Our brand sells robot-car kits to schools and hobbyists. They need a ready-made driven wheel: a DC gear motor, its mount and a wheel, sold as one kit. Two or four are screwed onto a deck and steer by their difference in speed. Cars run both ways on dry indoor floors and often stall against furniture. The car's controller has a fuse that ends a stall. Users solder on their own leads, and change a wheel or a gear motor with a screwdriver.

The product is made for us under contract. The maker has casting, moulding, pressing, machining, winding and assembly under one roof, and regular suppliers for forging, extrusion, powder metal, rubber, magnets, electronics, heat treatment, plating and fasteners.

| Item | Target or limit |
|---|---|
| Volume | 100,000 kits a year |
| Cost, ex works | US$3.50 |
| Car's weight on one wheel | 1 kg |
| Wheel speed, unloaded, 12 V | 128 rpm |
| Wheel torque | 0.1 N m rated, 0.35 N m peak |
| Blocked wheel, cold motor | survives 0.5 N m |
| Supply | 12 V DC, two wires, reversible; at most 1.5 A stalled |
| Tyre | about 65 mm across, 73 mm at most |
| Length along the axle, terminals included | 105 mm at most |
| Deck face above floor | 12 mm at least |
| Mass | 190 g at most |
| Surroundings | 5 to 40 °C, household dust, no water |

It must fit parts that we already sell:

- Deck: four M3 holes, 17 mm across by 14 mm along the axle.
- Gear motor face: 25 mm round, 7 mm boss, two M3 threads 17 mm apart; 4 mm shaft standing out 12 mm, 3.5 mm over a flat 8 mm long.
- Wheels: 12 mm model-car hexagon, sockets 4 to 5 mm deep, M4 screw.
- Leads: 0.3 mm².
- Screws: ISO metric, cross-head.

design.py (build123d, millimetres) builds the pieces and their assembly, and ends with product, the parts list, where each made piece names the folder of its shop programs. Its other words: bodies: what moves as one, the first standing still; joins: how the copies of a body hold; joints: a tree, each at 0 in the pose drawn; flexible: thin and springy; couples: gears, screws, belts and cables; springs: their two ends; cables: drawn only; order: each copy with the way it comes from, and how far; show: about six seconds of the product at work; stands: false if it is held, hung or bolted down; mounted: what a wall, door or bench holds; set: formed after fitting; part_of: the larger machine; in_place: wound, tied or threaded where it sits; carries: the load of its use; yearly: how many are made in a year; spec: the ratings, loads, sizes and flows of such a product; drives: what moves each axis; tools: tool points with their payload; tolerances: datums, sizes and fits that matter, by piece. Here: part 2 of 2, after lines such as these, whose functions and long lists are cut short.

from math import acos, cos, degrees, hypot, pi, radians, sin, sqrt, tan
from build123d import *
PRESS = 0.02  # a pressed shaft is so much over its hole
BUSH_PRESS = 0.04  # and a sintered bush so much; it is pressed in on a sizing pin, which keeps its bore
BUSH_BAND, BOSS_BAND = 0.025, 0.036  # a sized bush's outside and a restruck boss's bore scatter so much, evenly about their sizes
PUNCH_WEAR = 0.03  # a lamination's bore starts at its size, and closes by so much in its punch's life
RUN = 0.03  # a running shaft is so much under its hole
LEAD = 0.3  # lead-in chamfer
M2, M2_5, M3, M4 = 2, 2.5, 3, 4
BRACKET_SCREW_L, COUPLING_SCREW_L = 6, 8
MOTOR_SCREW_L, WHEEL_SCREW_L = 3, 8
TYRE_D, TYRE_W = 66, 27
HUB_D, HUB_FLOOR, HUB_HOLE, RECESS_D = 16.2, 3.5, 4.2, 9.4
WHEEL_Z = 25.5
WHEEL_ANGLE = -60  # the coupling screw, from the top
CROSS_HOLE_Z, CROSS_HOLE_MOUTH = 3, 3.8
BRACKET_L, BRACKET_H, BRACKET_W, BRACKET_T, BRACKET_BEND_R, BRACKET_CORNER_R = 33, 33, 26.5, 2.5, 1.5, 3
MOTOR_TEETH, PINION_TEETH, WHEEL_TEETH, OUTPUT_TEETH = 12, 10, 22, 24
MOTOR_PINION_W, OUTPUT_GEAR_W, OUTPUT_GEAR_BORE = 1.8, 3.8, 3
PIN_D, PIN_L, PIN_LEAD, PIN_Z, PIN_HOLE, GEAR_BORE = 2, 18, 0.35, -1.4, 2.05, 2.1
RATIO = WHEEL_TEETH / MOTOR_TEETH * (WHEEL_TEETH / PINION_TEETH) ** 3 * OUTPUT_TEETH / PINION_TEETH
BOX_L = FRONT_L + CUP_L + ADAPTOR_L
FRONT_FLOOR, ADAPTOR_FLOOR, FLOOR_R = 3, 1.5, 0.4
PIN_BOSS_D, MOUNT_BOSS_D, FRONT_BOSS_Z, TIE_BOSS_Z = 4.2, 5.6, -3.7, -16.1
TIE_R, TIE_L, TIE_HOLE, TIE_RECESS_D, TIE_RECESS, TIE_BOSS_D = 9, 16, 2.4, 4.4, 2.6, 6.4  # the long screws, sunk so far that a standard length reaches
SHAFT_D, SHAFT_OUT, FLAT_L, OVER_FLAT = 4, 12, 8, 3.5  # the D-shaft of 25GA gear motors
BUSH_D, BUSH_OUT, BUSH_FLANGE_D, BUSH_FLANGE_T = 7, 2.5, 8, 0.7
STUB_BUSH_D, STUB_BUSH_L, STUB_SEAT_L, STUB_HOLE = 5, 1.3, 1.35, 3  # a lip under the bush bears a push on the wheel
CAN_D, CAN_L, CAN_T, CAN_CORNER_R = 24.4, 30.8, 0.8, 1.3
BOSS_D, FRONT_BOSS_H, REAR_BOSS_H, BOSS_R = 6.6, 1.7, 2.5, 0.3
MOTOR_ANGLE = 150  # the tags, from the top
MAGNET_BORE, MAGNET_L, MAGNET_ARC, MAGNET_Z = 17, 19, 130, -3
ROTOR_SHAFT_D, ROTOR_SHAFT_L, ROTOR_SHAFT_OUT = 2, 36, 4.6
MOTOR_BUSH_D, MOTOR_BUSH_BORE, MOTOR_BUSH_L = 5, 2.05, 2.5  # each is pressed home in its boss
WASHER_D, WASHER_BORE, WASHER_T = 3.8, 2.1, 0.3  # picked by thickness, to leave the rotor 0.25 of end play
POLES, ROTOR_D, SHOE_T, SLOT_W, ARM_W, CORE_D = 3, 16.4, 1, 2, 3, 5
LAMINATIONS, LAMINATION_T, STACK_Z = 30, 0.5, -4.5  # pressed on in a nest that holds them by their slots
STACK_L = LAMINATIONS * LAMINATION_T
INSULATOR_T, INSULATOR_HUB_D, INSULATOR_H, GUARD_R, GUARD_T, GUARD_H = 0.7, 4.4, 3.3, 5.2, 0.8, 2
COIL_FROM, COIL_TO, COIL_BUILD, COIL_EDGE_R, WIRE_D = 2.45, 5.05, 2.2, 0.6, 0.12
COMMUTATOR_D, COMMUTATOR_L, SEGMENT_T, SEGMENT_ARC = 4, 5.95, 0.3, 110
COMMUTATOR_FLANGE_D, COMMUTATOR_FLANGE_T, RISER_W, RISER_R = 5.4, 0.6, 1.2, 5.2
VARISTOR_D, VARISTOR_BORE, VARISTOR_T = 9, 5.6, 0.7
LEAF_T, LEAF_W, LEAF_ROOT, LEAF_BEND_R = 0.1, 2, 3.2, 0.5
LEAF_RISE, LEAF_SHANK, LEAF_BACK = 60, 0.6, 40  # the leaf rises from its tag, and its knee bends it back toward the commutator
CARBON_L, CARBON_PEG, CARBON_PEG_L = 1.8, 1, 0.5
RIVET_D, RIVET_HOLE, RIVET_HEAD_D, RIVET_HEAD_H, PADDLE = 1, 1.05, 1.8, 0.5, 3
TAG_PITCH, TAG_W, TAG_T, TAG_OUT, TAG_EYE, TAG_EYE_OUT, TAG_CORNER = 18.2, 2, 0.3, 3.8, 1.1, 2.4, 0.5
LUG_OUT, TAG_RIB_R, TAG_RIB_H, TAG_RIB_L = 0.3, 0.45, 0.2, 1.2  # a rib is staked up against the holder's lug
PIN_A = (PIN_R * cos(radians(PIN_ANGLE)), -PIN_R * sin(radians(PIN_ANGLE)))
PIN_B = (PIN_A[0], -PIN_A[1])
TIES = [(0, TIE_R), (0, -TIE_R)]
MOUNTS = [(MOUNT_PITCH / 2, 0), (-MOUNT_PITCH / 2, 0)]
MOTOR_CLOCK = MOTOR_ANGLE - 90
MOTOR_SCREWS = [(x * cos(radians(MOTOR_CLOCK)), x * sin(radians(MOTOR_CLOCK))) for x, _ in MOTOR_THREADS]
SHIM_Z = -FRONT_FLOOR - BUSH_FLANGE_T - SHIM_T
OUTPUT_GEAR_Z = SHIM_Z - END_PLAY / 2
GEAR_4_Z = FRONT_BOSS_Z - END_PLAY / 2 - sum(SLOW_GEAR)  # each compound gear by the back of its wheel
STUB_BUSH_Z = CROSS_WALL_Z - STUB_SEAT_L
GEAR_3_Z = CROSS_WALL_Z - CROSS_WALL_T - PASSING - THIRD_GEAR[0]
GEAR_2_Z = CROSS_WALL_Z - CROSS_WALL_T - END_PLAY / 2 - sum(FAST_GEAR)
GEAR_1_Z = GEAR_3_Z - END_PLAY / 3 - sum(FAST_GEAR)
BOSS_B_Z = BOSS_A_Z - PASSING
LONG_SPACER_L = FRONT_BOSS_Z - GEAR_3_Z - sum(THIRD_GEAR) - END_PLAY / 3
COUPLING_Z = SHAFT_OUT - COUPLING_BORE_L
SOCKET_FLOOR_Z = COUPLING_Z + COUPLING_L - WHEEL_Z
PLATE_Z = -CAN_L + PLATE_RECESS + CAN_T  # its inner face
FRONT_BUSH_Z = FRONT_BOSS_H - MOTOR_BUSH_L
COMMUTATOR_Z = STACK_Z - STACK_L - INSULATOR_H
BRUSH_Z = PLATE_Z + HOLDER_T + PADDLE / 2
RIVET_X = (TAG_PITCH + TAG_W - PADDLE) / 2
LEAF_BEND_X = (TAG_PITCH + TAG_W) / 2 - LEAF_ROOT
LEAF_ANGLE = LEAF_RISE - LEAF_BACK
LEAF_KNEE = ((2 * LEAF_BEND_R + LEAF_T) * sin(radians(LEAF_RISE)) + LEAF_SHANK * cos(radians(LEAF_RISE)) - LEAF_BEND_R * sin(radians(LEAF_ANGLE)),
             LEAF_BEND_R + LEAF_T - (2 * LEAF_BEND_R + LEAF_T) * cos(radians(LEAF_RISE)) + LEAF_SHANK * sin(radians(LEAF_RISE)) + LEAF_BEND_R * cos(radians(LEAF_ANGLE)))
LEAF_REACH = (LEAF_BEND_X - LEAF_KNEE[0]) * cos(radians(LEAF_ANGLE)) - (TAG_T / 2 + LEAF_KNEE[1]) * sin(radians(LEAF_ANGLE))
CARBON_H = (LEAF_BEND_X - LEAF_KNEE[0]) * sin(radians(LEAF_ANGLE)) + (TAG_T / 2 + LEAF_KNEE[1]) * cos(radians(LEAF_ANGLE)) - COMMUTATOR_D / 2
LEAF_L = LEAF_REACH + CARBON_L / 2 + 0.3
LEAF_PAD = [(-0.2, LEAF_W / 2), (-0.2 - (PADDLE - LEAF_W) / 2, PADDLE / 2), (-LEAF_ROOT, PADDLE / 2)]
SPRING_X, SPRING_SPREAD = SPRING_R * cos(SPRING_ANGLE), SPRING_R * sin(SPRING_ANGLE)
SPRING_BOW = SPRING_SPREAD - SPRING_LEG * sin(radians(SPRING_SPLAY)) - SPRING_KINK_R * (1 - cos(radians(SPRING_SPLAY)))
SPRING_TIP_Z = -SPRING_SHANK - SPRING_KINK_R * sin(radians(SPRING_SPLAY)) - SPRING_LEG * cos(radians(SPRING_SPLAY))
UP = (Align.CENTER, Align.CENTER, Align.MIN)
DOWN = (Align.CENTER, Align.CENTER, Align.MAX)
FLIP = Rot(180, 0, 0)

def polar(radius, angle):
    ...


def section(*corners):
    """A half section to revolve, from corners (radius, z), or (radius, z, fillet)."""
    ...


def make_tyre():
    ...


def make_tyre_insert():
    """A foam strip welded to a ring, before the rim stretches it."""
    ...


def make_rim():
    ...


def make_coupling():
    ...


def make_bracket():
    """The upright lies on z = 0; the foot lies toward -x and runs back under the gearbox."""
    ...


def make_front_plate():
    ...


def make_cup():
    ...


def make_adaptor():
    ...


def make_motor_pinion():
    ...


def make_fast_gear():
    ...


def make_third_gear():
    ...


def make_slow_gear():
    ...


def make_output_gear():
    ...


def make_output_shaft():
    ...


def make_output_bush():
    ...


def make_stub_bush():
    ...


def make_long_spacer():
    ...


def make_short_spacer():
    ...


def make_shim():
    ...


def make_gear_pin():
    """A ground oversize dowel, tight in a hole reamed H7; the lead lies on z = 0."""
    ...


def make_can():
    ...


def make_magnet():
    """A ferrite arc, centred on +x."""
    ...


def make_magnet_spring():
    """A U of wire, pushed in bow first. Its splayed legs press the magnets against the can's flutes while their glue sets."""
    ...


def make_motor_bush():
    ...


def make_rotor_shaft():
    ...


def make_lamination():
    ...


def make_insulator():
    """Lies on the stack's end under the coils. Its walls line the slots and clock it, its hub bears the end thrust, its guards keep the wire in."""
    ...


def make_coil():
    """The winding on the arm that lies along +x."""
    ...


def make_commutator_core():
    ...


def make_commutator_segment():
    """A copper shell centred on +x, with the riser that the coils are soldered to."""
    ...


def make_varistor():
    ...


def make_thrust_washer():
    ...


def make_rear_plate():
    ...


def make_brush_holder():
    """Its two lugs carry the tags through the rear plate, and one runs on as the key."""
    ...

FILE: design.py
def tag_outline():
    """x across the tag and y along it, from the rivet; the solder eye lies toward -y."""
    right, tip = PADDLE / 2, -BRUSH_Z - CAN_L - TAG_OUT
    left = right - TAG_W
    return [(right, PADDLE / 2), (-right, PADDLE / 2), (-right, -PADDLE / 2), (left, -PADDLE / 2), (left, tip + TAG_CORNER), (left + TAG_CORNER, tip),
            (right - TAG_CORNER, tip), (right, tip + TAG_CORNER)]


TAG_EYE_AT = ((PADDLE - TAG_W) / 2, -BRUSH_Z - CAN_L - TAG_EYE_OUT)


def stamped_tag():
    with BuildPart() as tag:
        with BuildSketch() as outline:
            Polygon(*tag_outline(), align=None)
            fillet(outline.vertices(), TAG_T / 2)
            Circle(RIVET_HOLE / 2, mode=Mode.SUBTRACT)
            with Locations(TAG_EYE_AT):
                Circle(TAG_EYE / 2, mode=Mode.SUBTRACT)
        extrude(amount=TAG_T)
    return tag.part


def tag_rib(face):
    """What the staking punch pushes up from the tag's face at that height."""
    with BuildPart() as rib:
        with BuildSketch(Plane.XZ.offset(BRUSH_Z - PLATE_Z + CAN_T + LUG_OUT)):
            with Locations((TAG_EYE_AT[0], face + TAG_RIB_H - TAG_RIB_R)):
                Circle(TAG_RIB_R)
            with Locations((TAG_EYE_AT[0], face)):
                Rectangle(TAG_W, TAG_W, align=(Align.CENTER, Align.MIN), mode=Mode.INTERSECT)
        extrude(amount=TAG_RIB_L)
    return rib.part


def make_tag():
    with BuildPart() as tag:
        add(stamped_tag())
        add(tag_rib(TAG_T))
        add(tag_rib(0), mode=Mode.SUBTRACT)
    return tag.part


def make_brush_leaf():
    """The root lies on z = 0 toward -x, and rises from x = 0. The carbon hangs on the inside of the knee."""
    with BuildPart() as leaf:
        with BuildSketch(Plane.XZ):
            with BuildLine():
                root = Line((-LEAF_ROOT, 0), (0, 0))
                back = Line((-LEAF_ROOT, LEAF_T), (0, LEAF_T))
                tips = []
                for face, rise_r, knee_r in ((root, LEAF_BEND_R + LEAF_T, LEAF_BEND_R), (back, LEAF_BEND_R, LEAF_BEND_R + LEAF_T)):
                    rise = JernArc(face @ 1, face % 1, rise_r, LEAF_RISE)
                    shank = PolarLine(rise @ 1, LEAF_SHANK, LEAF_RISE)
                    knee = JernArc(shank @ 1, shank % 1, knee_r, -LEAF_BACK)
                    tips.append(PolarLine(knee @ 1, LEAF_L, LEAF_ANGLE) @ 1)
                Line(*tips)
                Line(root @ 0, back @ 0)
            make_face()
        extrude(amount=LEAF_W / 2, both=True)
        with BuildSketch():
            Polygon(*LEAF_PAD, *[(x, -y) for x, y in LEAF_PAD[::-1]], align=None)
        extrude(amount=LEAF_T)
        with Locations((LEAF_BEND_X - RIVET_X, 0, 0)):
            Cylinder(RIVET_HOLE / 2, 1, mode=Mode.SUBTRACT)
        with Locations(CARBON_PLACE):
            Cylinder(CARBON_PEG / 2, 1, mode=Mode.SUBTRACT)
    return leaf.part


CARBON_PLACE = Pos(LEAF_KNEE[0], 0, LEAF_KNEE[1]) * Rot(0, -LEAF_ANGLE, 0) * Pos(LEAF_REACH, 0, 0)


def make_carbon():
    with BuildPart() as carbon:
        Box(CARBON_L, LEAF_W, CARBON_H + PRESS, align=DOWN)
        Cylinder((CARBON_PEG - RUN) / 2, CARBON_PEG_L, align=UP)
    return carbon.part


def make_rivet():
    grip, r, head, dome = TAG_T + LEAF_T, RIVET_D / 2, RIVET_HEAD_D / 2, 0.9 * RIVET_HEAD_H
    with BuildPart() as rivet:
        revolve(section((0, RIVET_HEAD_H), (head, RIVET_HEAD_H, dome), (head, 0), (r, 0), (r, -grip), (head, -grip),
                        (head, -grip - RIVET_HEAD_H, dome), (0, -grip - RIVET_HEAD_H)), Axis.Z)
    return rivet.part


# Screws

PAN_HEADS = {M2: (4, 1.6), M2_5: (5, 2.1), M3: (5.6, 2.4), M4: (8, 3.1)}  # ISO 7045: diameter and height


def pan_screw(size, length):
    head, high = PAN_HEADS[size]
    with BuildPart() as screw:
        revolve(section((0, high), (head / 2, high, 0.55 * high), (head / 2, 0), (size / 2, 0), (size / 2, 0.12 * size - length), (0.38 * size, -length), (0, -length)), Axis.Z)
        with BuildSketch(Plane.XY.offset(high)):
            Rectangle(0.55 * head, 0.16 * head)
            Rectangle(0.16 * head, 0.55 * head)
        extrude(amount=-0.55 * high, taper=10, mode=Mode.SUBTRACT)
    return screw.part


def meshed(angle, teeth, other_teeth, here, there):
    """How far a gear at 'there' is turned to mesh with one at 'here' that is turned by angle."""
    way = Vector(1, 0).get_signed_angle(Vector(there) - Vector(here), Vector(0, 0, 1))
    return way + 180 - 180 / other_teeth - (angle - way) * teeth / other_teeth


GEAR_1_ANGLE = meshed(MOTOR_CLOCK, MOTOR_TEETH, WHEEL_TEETH, (0, 0), PIN_A)
GEAR_2_ANGLE = meshed(GEAR_1_ANGLE, PINION_TEETH, WHEEL_TEETH, PIN_A, PIN_B)
GEAR_3_ANGLE = meshed(GEAR_2_ANGLE, PINION_TEETH, WHEEL_TEETH, PIN_B, PIN_A)
GEAR_4_ANGLE = meshed(GEAR_3_ANGLE, PINION_TEETH, WHEEL_TEETH, PIN_A, PIN_B)
OUTPUT_ANGLE = meshed(GEAR_4_ANGLE, PINION_TEETH, OUTPUT_TEETH, PIN_B, (0, 0))

AXIS = Location(Plane(origin=(0, 0, TYRE_D / 2), x_dir=(0, 0, 1), z_dir=(0, 1, 0)))
GEARBOX = AXIS * Rot(0, 0, 90)
OUTPUT = AXIS * Rot(0, 0, WHEEL_ANGLE)
WHEEL = OUTPUT * Pos(0, 0, WHEEL_Z)
MOTOR = AXIS * Pos(0, 0, -BOX_L) * Rot(0, 0, MOTOR_ANGLE)
REAR = MOTOR * Pos(0, 0, PLATE_Z)
COMMUTATOR = MOTOR * Pos(0, 0, COMMUTATOR_Z) * Rot(0, 0, -LEAF_ANGLE)  # a gap passes under a carbon as its arm faces a magnet
SPRING = MOTOR * Pos(-SPRING_X, 0, MAGNET_Z - SPRING_BOW)
BRUSHES = [MOTOR * Rot(0, 0, angle) * Pos(0, 0, BRUSH_Z) for angle in (0, 180)]
TAGS = [brush * Pos(RIVET_X, TAG_T / 2, 0) * Rot(90, 0, 0) for brush in BRUSHES]
LEAVES = [brush * Location(Plane(origin=(LEAF_BEND_X, TAG_T / 2, 0), x_dir=(-1, 0, 0), z_dir=(0, 1, 0))) for brush in BRUSHES]

if __name__ == "__main__":
    fast_gear, gear_pin, motor_bush = make_fast_gear(), make_gear_pin(), make_motor_bush()
    lamination, insulator, coil, segment, washer = make_lamination(), make_insulator(), make_coil(), make_commutator_segment(), make_thrust_washer()
    magnet, tag, leaf, carbon, rivet = make_magnet(), make_tag(), make_brush_leaf(), make_carbon(), make_rivet()
    bracket_screw, long_screw, motor_screw = pan_screw(M3, BRACKET_SCREW_L), pan_screw(M2, TIE_L), pan_screw(M2_5, MOTOR_SCREW_L)
    assembly = Compound(children=[
        AXIS * make_bracket(),  # Bracket-1
        *[GEARBOX * Pos(x, y, BRACKET_T) * bracket_screw for x, y in MOUNTS],  # Bracket screw
        GEARBOX * make_front_plate(),  # Front plate-1
        GEARBOX * make_cup(),  # Cup-1
        GEARBOX * make_adaptor(),  # Adaptor-1
        *[GEARBOX * Pos(x, y, -TIE_RECESS) * long_screw for x, y in TIES],  # Long screw
        *[GEARBOX * Pos(x, y, ADAPTOR_FLOOR - BOX_L) * motor_screw for x, y in MOTOR_SCREWS],  # Motor screw
        GEARBOX * make_output_bush(),  # Output bush-1
        GEARBOX * Pos(0, 0, STUB_BUSH_Z) * make_stub_bush(),  # Stub bush-1
        *[GEARBOX * Pos(x, y, PIN_Z) * FLIP * gear_pin for x, y in (PIN_A, PIN_B)],  # Gear pin
        GEARBOX * Pos(*PIN_A, FRONT_BOSS_Z - LONG_SPACER_L) * make_long_spacer(),  # Long spacer-1
        GEARBOX * Pos(*PIN_B, BOSS_B_Z) * make_short_spacer(),  # Short spacer-1
        GEARBOX * Pos(*PIN_A, GEAR_1_Z) * Rot(0, 0, GEAR_1_ANGLE) * fast_gear,  # Fast gear-1
        GEARBOX * Pos(*PIN_B, GEAR_2_Z) * Rot(0, 0, GEAR_2_ANGLE) * fast_gear,  # Fast gear-2
        GEARBOX * Pos(*PIN_A, GEAR_3_Z) * Rot(0, 0, GEAR_3_ANGLE) * make_third_gear(),  # Third gear-1
        GEARBOX * Pos(*PIN_B, GEAR_4_Z) * Rot(0, 0, GEAR_4_ANGLE) * make_slow_gear(),  # Slow gear-1
        GEARBOX * Pos(0, 0, OUTPUT_GEAR_Z - OUTPUT_GEAR_W) * Rot(0, 0, OUTPUT_ANGLE) * make_output_gear(),  # Output gear-1
        GEARBOX * Pos(0, 0, SHIM_Z) * make_shim(),  # Shim-1
        OUTPUT * make_output_shaft(),  # Output shaft-1
        OUTPUT * Pos(0, 0, COUPLING_Z) * make_coupling(),  # Coupling-1
        OUTPUT * Pos(OVER_FLAT - SHAFT_D / 2 + COUPLING_SCREW_L, 0, COUPLING_Z + CROSS_HOLE_Z) * Rot(0, 90, 0) * pan_screw(M3, COUPLING_SCREW_L),  # Coupling screw-1
        WHEEL * make_rim(),  # Rim-1
        WHEEL * make_tyre(),  # Tyre-1
        WHEEL * make_tyre_insert(),  # Tyre insert-1
        WHEEL * Pos(0, 0, SOCKET_FLOOR_Z + HUB_FLOOR) * pan_screw(M4, WHEEL_SCREW_L),  # Wheel screw-1
        MOTOR * make_can(),  # Can-1
        *[MOTOR * Rot(0, 0, angle) * Pos(0, 0, MAGNET_Z) * magnet for angle in (90, 270)],  # Magnet
        SPRING * make_magnet_spring(),  # Magnet spring-1
        MOTOR * Pos(0, 0, FRONT_BUSH_Z) * motor_bush,  # Motor bush-1
        REAR * Pos(0, 0, -REAR_BOSS_H) * motor_bush,  # Motor bush-2
        REAR * make_rear_plate(),  # Rear plate-1
        REAR * make_brush_holder(),  # Brush holder-1
        *[place * tag for place in TAGS],  # Tag
        *[place * leaf for place in LEAVES],  # Brush leaf
        *[place * CARBON_PLACE * carbon for place in LEAVES],  # Carbon
        *[place * Pos(0, 0, TAG_T) * rivet for place in TAGS],  # Rivet
        MOTOR * Pos(0, 0, ROTOR_SHAFT_OUT) * make_rotor_shaft(),  # Rotor shaft-1
        MOTOR * Pos(0, 0, ROTOR_SHAFT_OUT) * FLIP * make_motor_pinion(),  # Motor pinion-1
        *[MOTOR * Pos(0, 0, STACK_Z - (k + 1) * LAMINATION_T) * lamination for k in range(LAMINATIONS)],  # Lamination
        MOTOR * Pos(0, 0, STACK_Z) * insulator,  # Insulator-1
        MOTOR * Pos(0, 0, STACK_Z - STACK_L) * FLIP * insulator,  # Insulator-2
        *[MOTOR * Rot(0, 0, k * 360 / POLES) * Pos(0, 0, STACK_Z - STACK_L / 2) * coil for k in range(POLES)],  # Coil
        COMMUTATOR * make_commutator_core(),  # Commutator core-1
        *[COMMUTATOR * Rot(0, 0, (k + 0.5) * 360 / POLES) * segment for k in range(POLES)],  # Commutator segment
        COMMUTATOR * Pos(0, 0, -COMMUTATOR_FLANGE_T - SEGMENT_T - VARISTOR_T) * make_varistor(),  # Varistor-1
        MOTOR * Pos(0, 0, STACK_Z + INSULATOR_H) * washer,  # Thrust washer-1
        COMMUTATOR * Pos(0, 0, -COMMUTATOR_L - WASHER_T) * washer,  # Thrust washer-2
    ])


def point(place, *local):
    return tuple((place * Pos(*local)).position)


def copies(name, count):
    return [f"{name}-{k + 1}" for k in range(count)]


def hinge(name, at):
    return {"name": name, "type": "hinge", "on": "frame", "moves": name, "at": point(GEARBOX, *at), "axis": FORWARD}


def put(*names, way, travel=40):
    return {"put": list(names), "from": way, "travel": travel}


def way(place, *local):
    return tuple(Vector(point(place, *local)) - place.position)


def held(diameter, z, size):
    """The tolerance of a round face about a piece's axis."""
    return {"features": [{"at": [0, diameter / 2, z], "size": size}]}


def about(band):
    return [-band / 2, band / 2]


def coil_lead(pole, side):
    """One end of a coil, from its end turns to a riser of the commutator."""
    place = COMMUTATOR * Rot(0, 0, pole * 360 / POLES)
    start = tuple(Vector((COIL_FROM + COIL_TO) / 2, side * ARM_W / 2, INSULATOR_H - INSULATOR_T - COIL_BUILD).rotate(Axis.Z, LEAF_ANGLE))
    end = (*polar(RISER_R - LEAD, side * (180 / POLES - degrees(RISER_W / 2 / RISER_R))), -COMMUTATOR_FLANGE_T - SEGMENT_T / 2)
    heading = way(place, *(Vector(end) - Vector(start)).normalized())
    return {"d": WIRE_D, "finish": "copper", "through": [["rotor", point(place, *start), heading], ["rotor", point(place, *end), heading]]}


FORWARD, BACK = (0, 1, 0), (0, -1, 0)
STACK, COILS, SEGMENTS = copies("Lamination", LAMINATIONS), copies("Coil", POLES), copies("Commutator segment", POLES)
ROTOR_RPM, RATED_NM, STALL_NM, PAYLOAD_KG = 6000, 0.1, 0.35, 1
# The motor gives 17.3 mN m an ampere: 4 mN m rated at 0.3 A, and 15 at a cold stall. The greased train passes 57%: 0.107 and 0.4 N m
COLD_STALL_NM = 0.5  # the brief's blocked wheel, which the gears must bear
COMMUTATOR_UNIT = "three-segment commutator 4 mm, for a 2 mm shaft"

product = {
    "name": "DC gear motor wheel kit",
    "yearly": 100000,
    "pieces": {
        "Tyre": {"folder": "tyre", "material": "rubber NR", "finish": "black rubber"},
        "Tyre insert": {"folder": "tyre_insert", "material": "foam", "finish": "dark grey foam"},
        "Rim": {"folder": "rim", "material": "ABS", "finish": "#1c56c8 paint"},
        "Coupling": {"folder": "coupling", "material": "brass C360", "finish": "brass"},
        "Bracket": {"folder": "bracket", "material": "steel DC01", "finish": "black paint"},
        "Front plate": {"folder": "front_plate", "material": "zinc", "finish": "zinc"},
        "Cup": {"folder": "cup", "material": "zinc", "finish": "zinc"},
        "Adaptor": {"folder": "adaptor", "material": "zinc", "finish": "zinc"},
        "Output shaft": {"folder": "output_shaft", "material": "steel C45", "finish": "steel"},
        "Output gear": {"folder": "output_gear", "material": "alloy steel 42CrMo4", "finish": "steel"},
        "Slow gear": {"folder": "slow_gear", "material": "alloy steel 42CrMo4", "finish": "steel"},
        "Third gear": {"folder": "third_gear", "material": "alloy steel 42CrMo4", "finish": "steel"},
        "Fast gear": {"folder": "fast_gear", "material": "alloy steel 42CrMo4", "finish": "steel"},
        "Motor pinion": {"folder": "motor_pinion", "material": "alloy steel 42CrMo4", "finish": "steel"},
        "Output bush": {"folder": "output_bush", "material": "sintered bronze", "finish": "bronze"},
        "Stub bush": {"folder": "stub_bush", "material": "sintered bronze", "finish": "bronze"},
        "Motor bush": {"folder": "motor_bush", "material": "sintered bronze", "finish": "bronze"},
        "Long spacer": {"folder": "long_spacer", "material": "brass C360", "finish": "brass"},
        "Short spacer": {"folder": "short_spacer", "material": "brass C360", "finish": "brass"},
        "Can": {"folder": "can", "material": "steel DC01", "finish": "zinc steel", "set": True},
        "Rear plate": {"folder": "rear_plate", "material": "steel DC01", "finish": "zinc steel"},
        "Brush holder": {"folder": "brush_holder", "material": "PA6", "finish": "grey plastic"},
        "Tag": {"folder": "tag", "material": "phosphor bronze", "finish": "phosphor bronze", "set": True},
        "Brush leaf": {"folder": "brush_leaf", "material": "phosphor bronze", "finish": "bronze", "flexible": True},
        "Magnet spring": {"folder": "magnet_spring", "material": "spring steel", "finish": "steel", "flexible": True},
        "Rotor shaft": {"folder": "rotor_shaft", "material": "stainless steel 420", "finish": "stainless steel"},
        "Lamination": {"folder": "lamination", "material": "electrical steel M400-50A", "finish": "steel"},
        "Insulator": {"folder": "insulator", "material": "PA6", "finish": "white plastic"},
        "Magnet": {"bought": "ferrite Y30 arc magnet 22.8 x 17 x 19, 130 degrees, oriented diametrically, for a 370 motor", "material": "ferrite", "finish": "dark grey ferrite", "grams": 6},
        "Coil": {"bought": "enamelled copper wire 0.12 mm, 250 turns", "material": "copper", "finish": "copper", "grams": 1.2},
        "Commutator core": {"bought": COMMUTATOR_UNIT, "material": "PBT-GF30", "finish": "black plastic", "grams": 0.06},
        "Commutator segment": {"bought": COMMUTATOR_UNIT, "material": "copper", "finish": "copper", "grams": 0.05},
        "Varistor": {"bought": "ring varistor 9 x 5.6 x 0.7, three electrodes, 20 V", "material": "ceramic", "finish": "dark grey ceramic", "grams": 0.14},
        "Carbon": {"bought": "copper-graphite brush tip 1.8 x 2, with a tinned peg", "material": "copper-graphite", "finish": "black carbon", "grams": 0.02},
        "Thrust washer": {"bought": "ptfe washer 2.1 x 3.8 x 0.3", "material": "PTFE", "finish": "white plastic", "grams": 0.005},
        "Shim": {"bought": "shim ring 4 x 6 x 0.2, steel", "material": "steel strip, cold rolled", "finish": "steel", "grams": 0.025},
        "Gear pin": {"bought": f"hardened oversize dowel pin {PIN_D + PRESS:g} h6 x {PIN_L}, steel, ground", "material": "hardened steel, 60 HRC", "finish": "ground steel", "grams": 0.44},
        "Rivet": {"bought": "RIVET 1x0.4"},
        "Long screw": {"bought": f"ISO7045 M2x{TIE_L}"},
        "Motor screw": {"bought": f"ISO7045 M2.5x{MOTOR_SCREW_L}"},
        "Bracket screw": {"bought": f"ISO7045 M3x{BRACKET_SCREW_L}"},
        "Coupling screw": {"bought": f"ISO7045 M3x{COUPLING_SCREW_L}"},
        "Wheel screw": {"bought": f"ISO7045 M4x{WHEEL_SCREW_L}"},
    },
    "bodies": {
        "frame": ["Bracket-1"],
        "wheel": ["Output shaft-1", "Output gear-1", "Coupling-1", "Coupling screw-1", "Rim-1", "Tyre-1", "Tyre insert-1", "Wheel screw-1"],
        "gear 4": ["Slow gear-1"],
        "gear 3": ["Third gear-1"],
        "gear 2": ["Fast gear-2"],
        "gear 1": ["Fast gear-1"],
        "rotor": ["Rotor shaft-1", "Motor pinion-1", *STACK, *copies("Insulator", 2), *COILS, "Commutator core-1", *SEGMENTS, "Varistor-1", *copies("Thrust washer", 2)],
    },
    "joins": [
        ["Output bush-1", "Front plate-1", "press"],
        ["Stub bush-1", "Cup-1", "press"],
        *[[name, "Front plate-1", "press"] for name in copies("Gear pin", 2)],
        ["Output gear-1", "Output shaft-1", "press"],
        ["Tyre-1", "Rim-1", "snap"],  # stretched over the lips; the squeezed beads carry the torque by friction
        ["Motor bush-1", "Can-1", "press"],
        *[[name, "Can-1", "glue"] for name in copies("Magnet", 2)],
        ["Motor bush-2", "Rear plate-1", "press"],
        ["Brush holder-1", "Rear plate-1", "press"],  # on two pegs, and shut in by the magnets
        ["Can-1", "Rear plate-1", "stake"],
        *[[name, "Brush holder-1", "stake"] for name in copies("Tag", 2)],
        *[[f"Carbon-{k}", f"Brush leaf-{k}", "solder"] for k in (1, 2)],
        *[[name, "Rotor shaft-1", "press"] for name in ("Motor pinion-1", *STACK, "Commutator core-1")],
        ["Commutator core-1", "Insulator-2", "glue"],  # by the rotor's varnish, which outlasts the grip of the plastic
        *[["Varistor-1", name, "solder"] for name in SEGMENTS],
        *[[name, core, "tie"] for name in COILS for core in copies("Insulator", 2)],  # wound on the insulators, which they draw onto the stack
    ],
    "tolerances": {  # these press fits are tight over their whole bands
        "Motor bush": held(MOTOR_BUSH_D + BUSH_PRESS, MOTOR_BUSH_L / 2, about(BUSH_BAND)),
        "Can": held(MOTOR_BUSH_D, FRONT_BUSH_Z + MOTOR_BUSH_L / 2, about(BOSS_BAND)),
        "Rear plate": held(MOTOR_BUSH_D, -REAR_BOSS_H / 2, about(BOSS_BAND)),
        "Stub bush": held(STUB_BUSH_D + BUSH_PRESS, STUB_BUSH_L / 2, about(BUSH_BAND)),
        "Cup": held(STUB_BUSH_D, STUB_BUSH_Z + STUB_BUSH_L / 2, "H8"),
        "Output bush": held(BUSH_D + BUSH_PRESS, -FRONT_FLOOR / 2, about(BUSH_BAND)),
        "Lamination": held(ROTOR_SHAFT_D, LAMINATION_T / 2, [-PUNCH_WEAR, 0]),
    },
    "joints": [
        hinge("wheel", (0, 0, 0)),
        hinge("gear 4", (*PIN_B, GEAR_4_Z)),
        hinge("gear 3", (*PIN_A, GEAR_3_Z)),
        hinge("gear 2", (*PIN_B, GEAR_2_Z)),
        hinge("gear 1", (*PIN_A, GEAR_1_Z)),
        hinge("rotor", (0, 0, -BOX_L)),
    ],
    "couples": [
        {"follows": "gear 4", "drive": "wheel", "ratio": -OUTPUT_TEETH / PINION_TEETH, "between": ["Slow gear-1", "Output gear-1"]},
        {"follows": "gear 3", "drive": "gear 4", "ratio": -WHEEL_TEETH / PINION_TEETH, "between": ["Third gear-1", "Slow gear-1"]},
        {"follows": "gear 2", "drive": "gear 3", "ratio": -WHEEL_TEETH / PINION_TEETH, "between": ["Fast gear-2", "Third gear-1"]},
        {"follows": "gear 1", "drive": "gear 2", "ratio": -WHEEL_TEETH / PINION_TEETH, "between": ["Fast gear-1", "Fast gear-2"]},
        {"follows": "rotor", "drive": "gear 1", "ratio": -WHEEL_TEETH / MOTOR_TEETH, "between": ["Motor pinion-1", "Fast gear-1"]},
    ],
    "springs": [{"copy": "Magnet spring-1", "from": ["frame", point(SPRING, 0, SPRING_SPREAD, SPRING_TIP_Z)], "to": ["frame", point(SPRING, 0, -SPRING_SPREAD, SPRING_TIP_Z)]}],
    "drives": [{"joint": "wheel", "by": ["Magnet-1", "Coil-1"], "rated": RATED_NM, "peak": STALL_NM, "speed": round(6 * ROTOR_RPM / RATIO), "brake": False}],

    # One rail: 12 V DC from the host's H-bridge, 0.07 A unloaded, 0.3 A rated, 0.96 A stalled, or 1.36 A at 5 °C where a carbon bridges two segments. The host also has the fuse, which ends a stall, and the stop switch.
    # The kit has no cable, board, brake or sensor. Current runs from a tag through its rivet, leaf and carbon to the commutator,
    # through the three coils in delta (18.8 ohms each), and back by the other carbon, leaf and tag. Each coil's two ends are soldered to the risers beside it.
    "cables": [coil_lead(pole, side) for pole in range(POLES) for side in (1, -1)],
    "order": [
        # The commutator is bought in one piece
        {"group": "commutator", "steps": [{"put": ["Commutator core-1"]}, *[put(name, way=BACK) for name in SEGMENTS]]},
        {"group": "rotor", "steps": [
            {"put": ["Rotor shaft-1"]},
            *[put(name, way=BACK) for name in STACK],
            put("Insulator-1", way=FORWARD),
            put("Insulator-2", way=BACK),
            put("@commutator", way=BACK),
            *[{"put": [name], "in_place": "wound"} for name in COILS],
            put("Varistor-1", way=BACK),
            put("Thrust washer-1", way=FORWARD),
            put("Thrust washer-2", way=BACK),
        ]},
        *[{"group": f"brush {k + 1}", "steps": [
            {"put": [f"Brush leaf-{k + 1}"]},
            put(f"Carbon-{k + 1}", way=way(LEAVES[k] * CARBON_PLACE, 0, 0, -1), travel=5),
            put(f"Tag-{k + 1}", way=way(TAGS[k], 0, 0, 1), travel=5),
            put(f"Rivet-{k + 1}", way=way(TAGS[k], 0, 0, 1), travel=5),
        ]} for k in (0, 1)],
        {"group": "rear cap", "steps": [
            {"put": ["Rear plate-1"]},
            put("Motor bush-2", way=FORWARD),
            put("Brush holder-1", way=FORWARD),
            put("@brush 1", way=FORWARD),
            put("@brush 2", way=FORWARD),
        ]},
        {"group": "motor", "steps": [
            {"put": ["Can-1"]},  # with its tangs lanced
            put("Motor bush-1", way=BACK),
            put("Magnet-1", "Magnet-2", way=BACK),
            put("Magnet spring-1", way=BACK),
            put("@rotor", way=BACK, travel=50),
            put("Motor pinion-1", way=FORWARD),  # pressed flush while the can is open, with an anvil under the shaft's rear end
            put("@rear cap", way=BACK),
            put("Adaptor-1", way=FORWARD),
            put("Motor screw-1", "Motor screw-2", way=FORWARD),
        ]},
        {"group": "output", "steps": [{"put": ["Output shaft-1"]}, put("Output gear-1", way=BACK)]},
        {"group": "cup", "steps": [{"put": ["Cup-1"]}, put("Stub bush-1", way=FORWARD)]},
        {"group": "wheel", "steps": [{"put": ["Rim-1"]}, put("Tyre insert-1", way=BACK), put("Tyre-1", way=BACK)]},
        {"put": ["Front plate-1"]},
        put("Output bush-1", way=BACK),
        put("Gear pin-1", "Gear pin-2", way=BACK),
        put("Shim-1", way=BACK),
        put("@output", way=BACK),
        put("Long spacer-1", way=BACK),
        put("Slow gear-1", way=BACK),
        put("@cup", way=BACK),
        put("Third gear-1", way=BACK),
        put("Fast gear-2", way=BACK),
        put("Short spacer-1", way=BACK),
        put("Fast gear-1", way=BACK),
        put("@motor", way=BACK),
        put("Long screw-1", "Long screw-2", way=FORWARD),
        put("Bracket-1", way=FORWARD, travel=50),
        put("Bracket screw-1", "Bracket screw-2", way=FORWARD),
        put("Coupling-1", way=FORWARD),
        put("Coupling screw-1", way=way(OUTPUT, 1, 0, 0), travel=15),
        put("@wheel", way=FORWARD),
        put("Wheel screw-1", way=FORWARD),
    ],
    "show": [{"move": {"wheel": 720}, "seconds": 3.5, "steady": True}, {"move": {"wheel": 360}, "seconds": 2.5}],
    "stands": False,
    "mounted": ["Bracket-1"],
    "part_of": "robot car",
    "tools": [{"on": "Tyre-1", "at": point(WHEEL, 0, 0, 0), "payload_kg": PAYLOAD_KG}],
    "carries": [{"on": ["Tyre-1"], "newtons": 10 * PAYLOAD_KG, "way": [0, 0, 1]}],
    "spec": {"grams": 160, "volts": 12, "size": [TYRE_D, 95, TYRE_D], "loads": [{"joint": "wheel", "newton_metres": COLD_STALL_NM}]},  # the mass is an estimate, the middle of 145 to 175 g
}
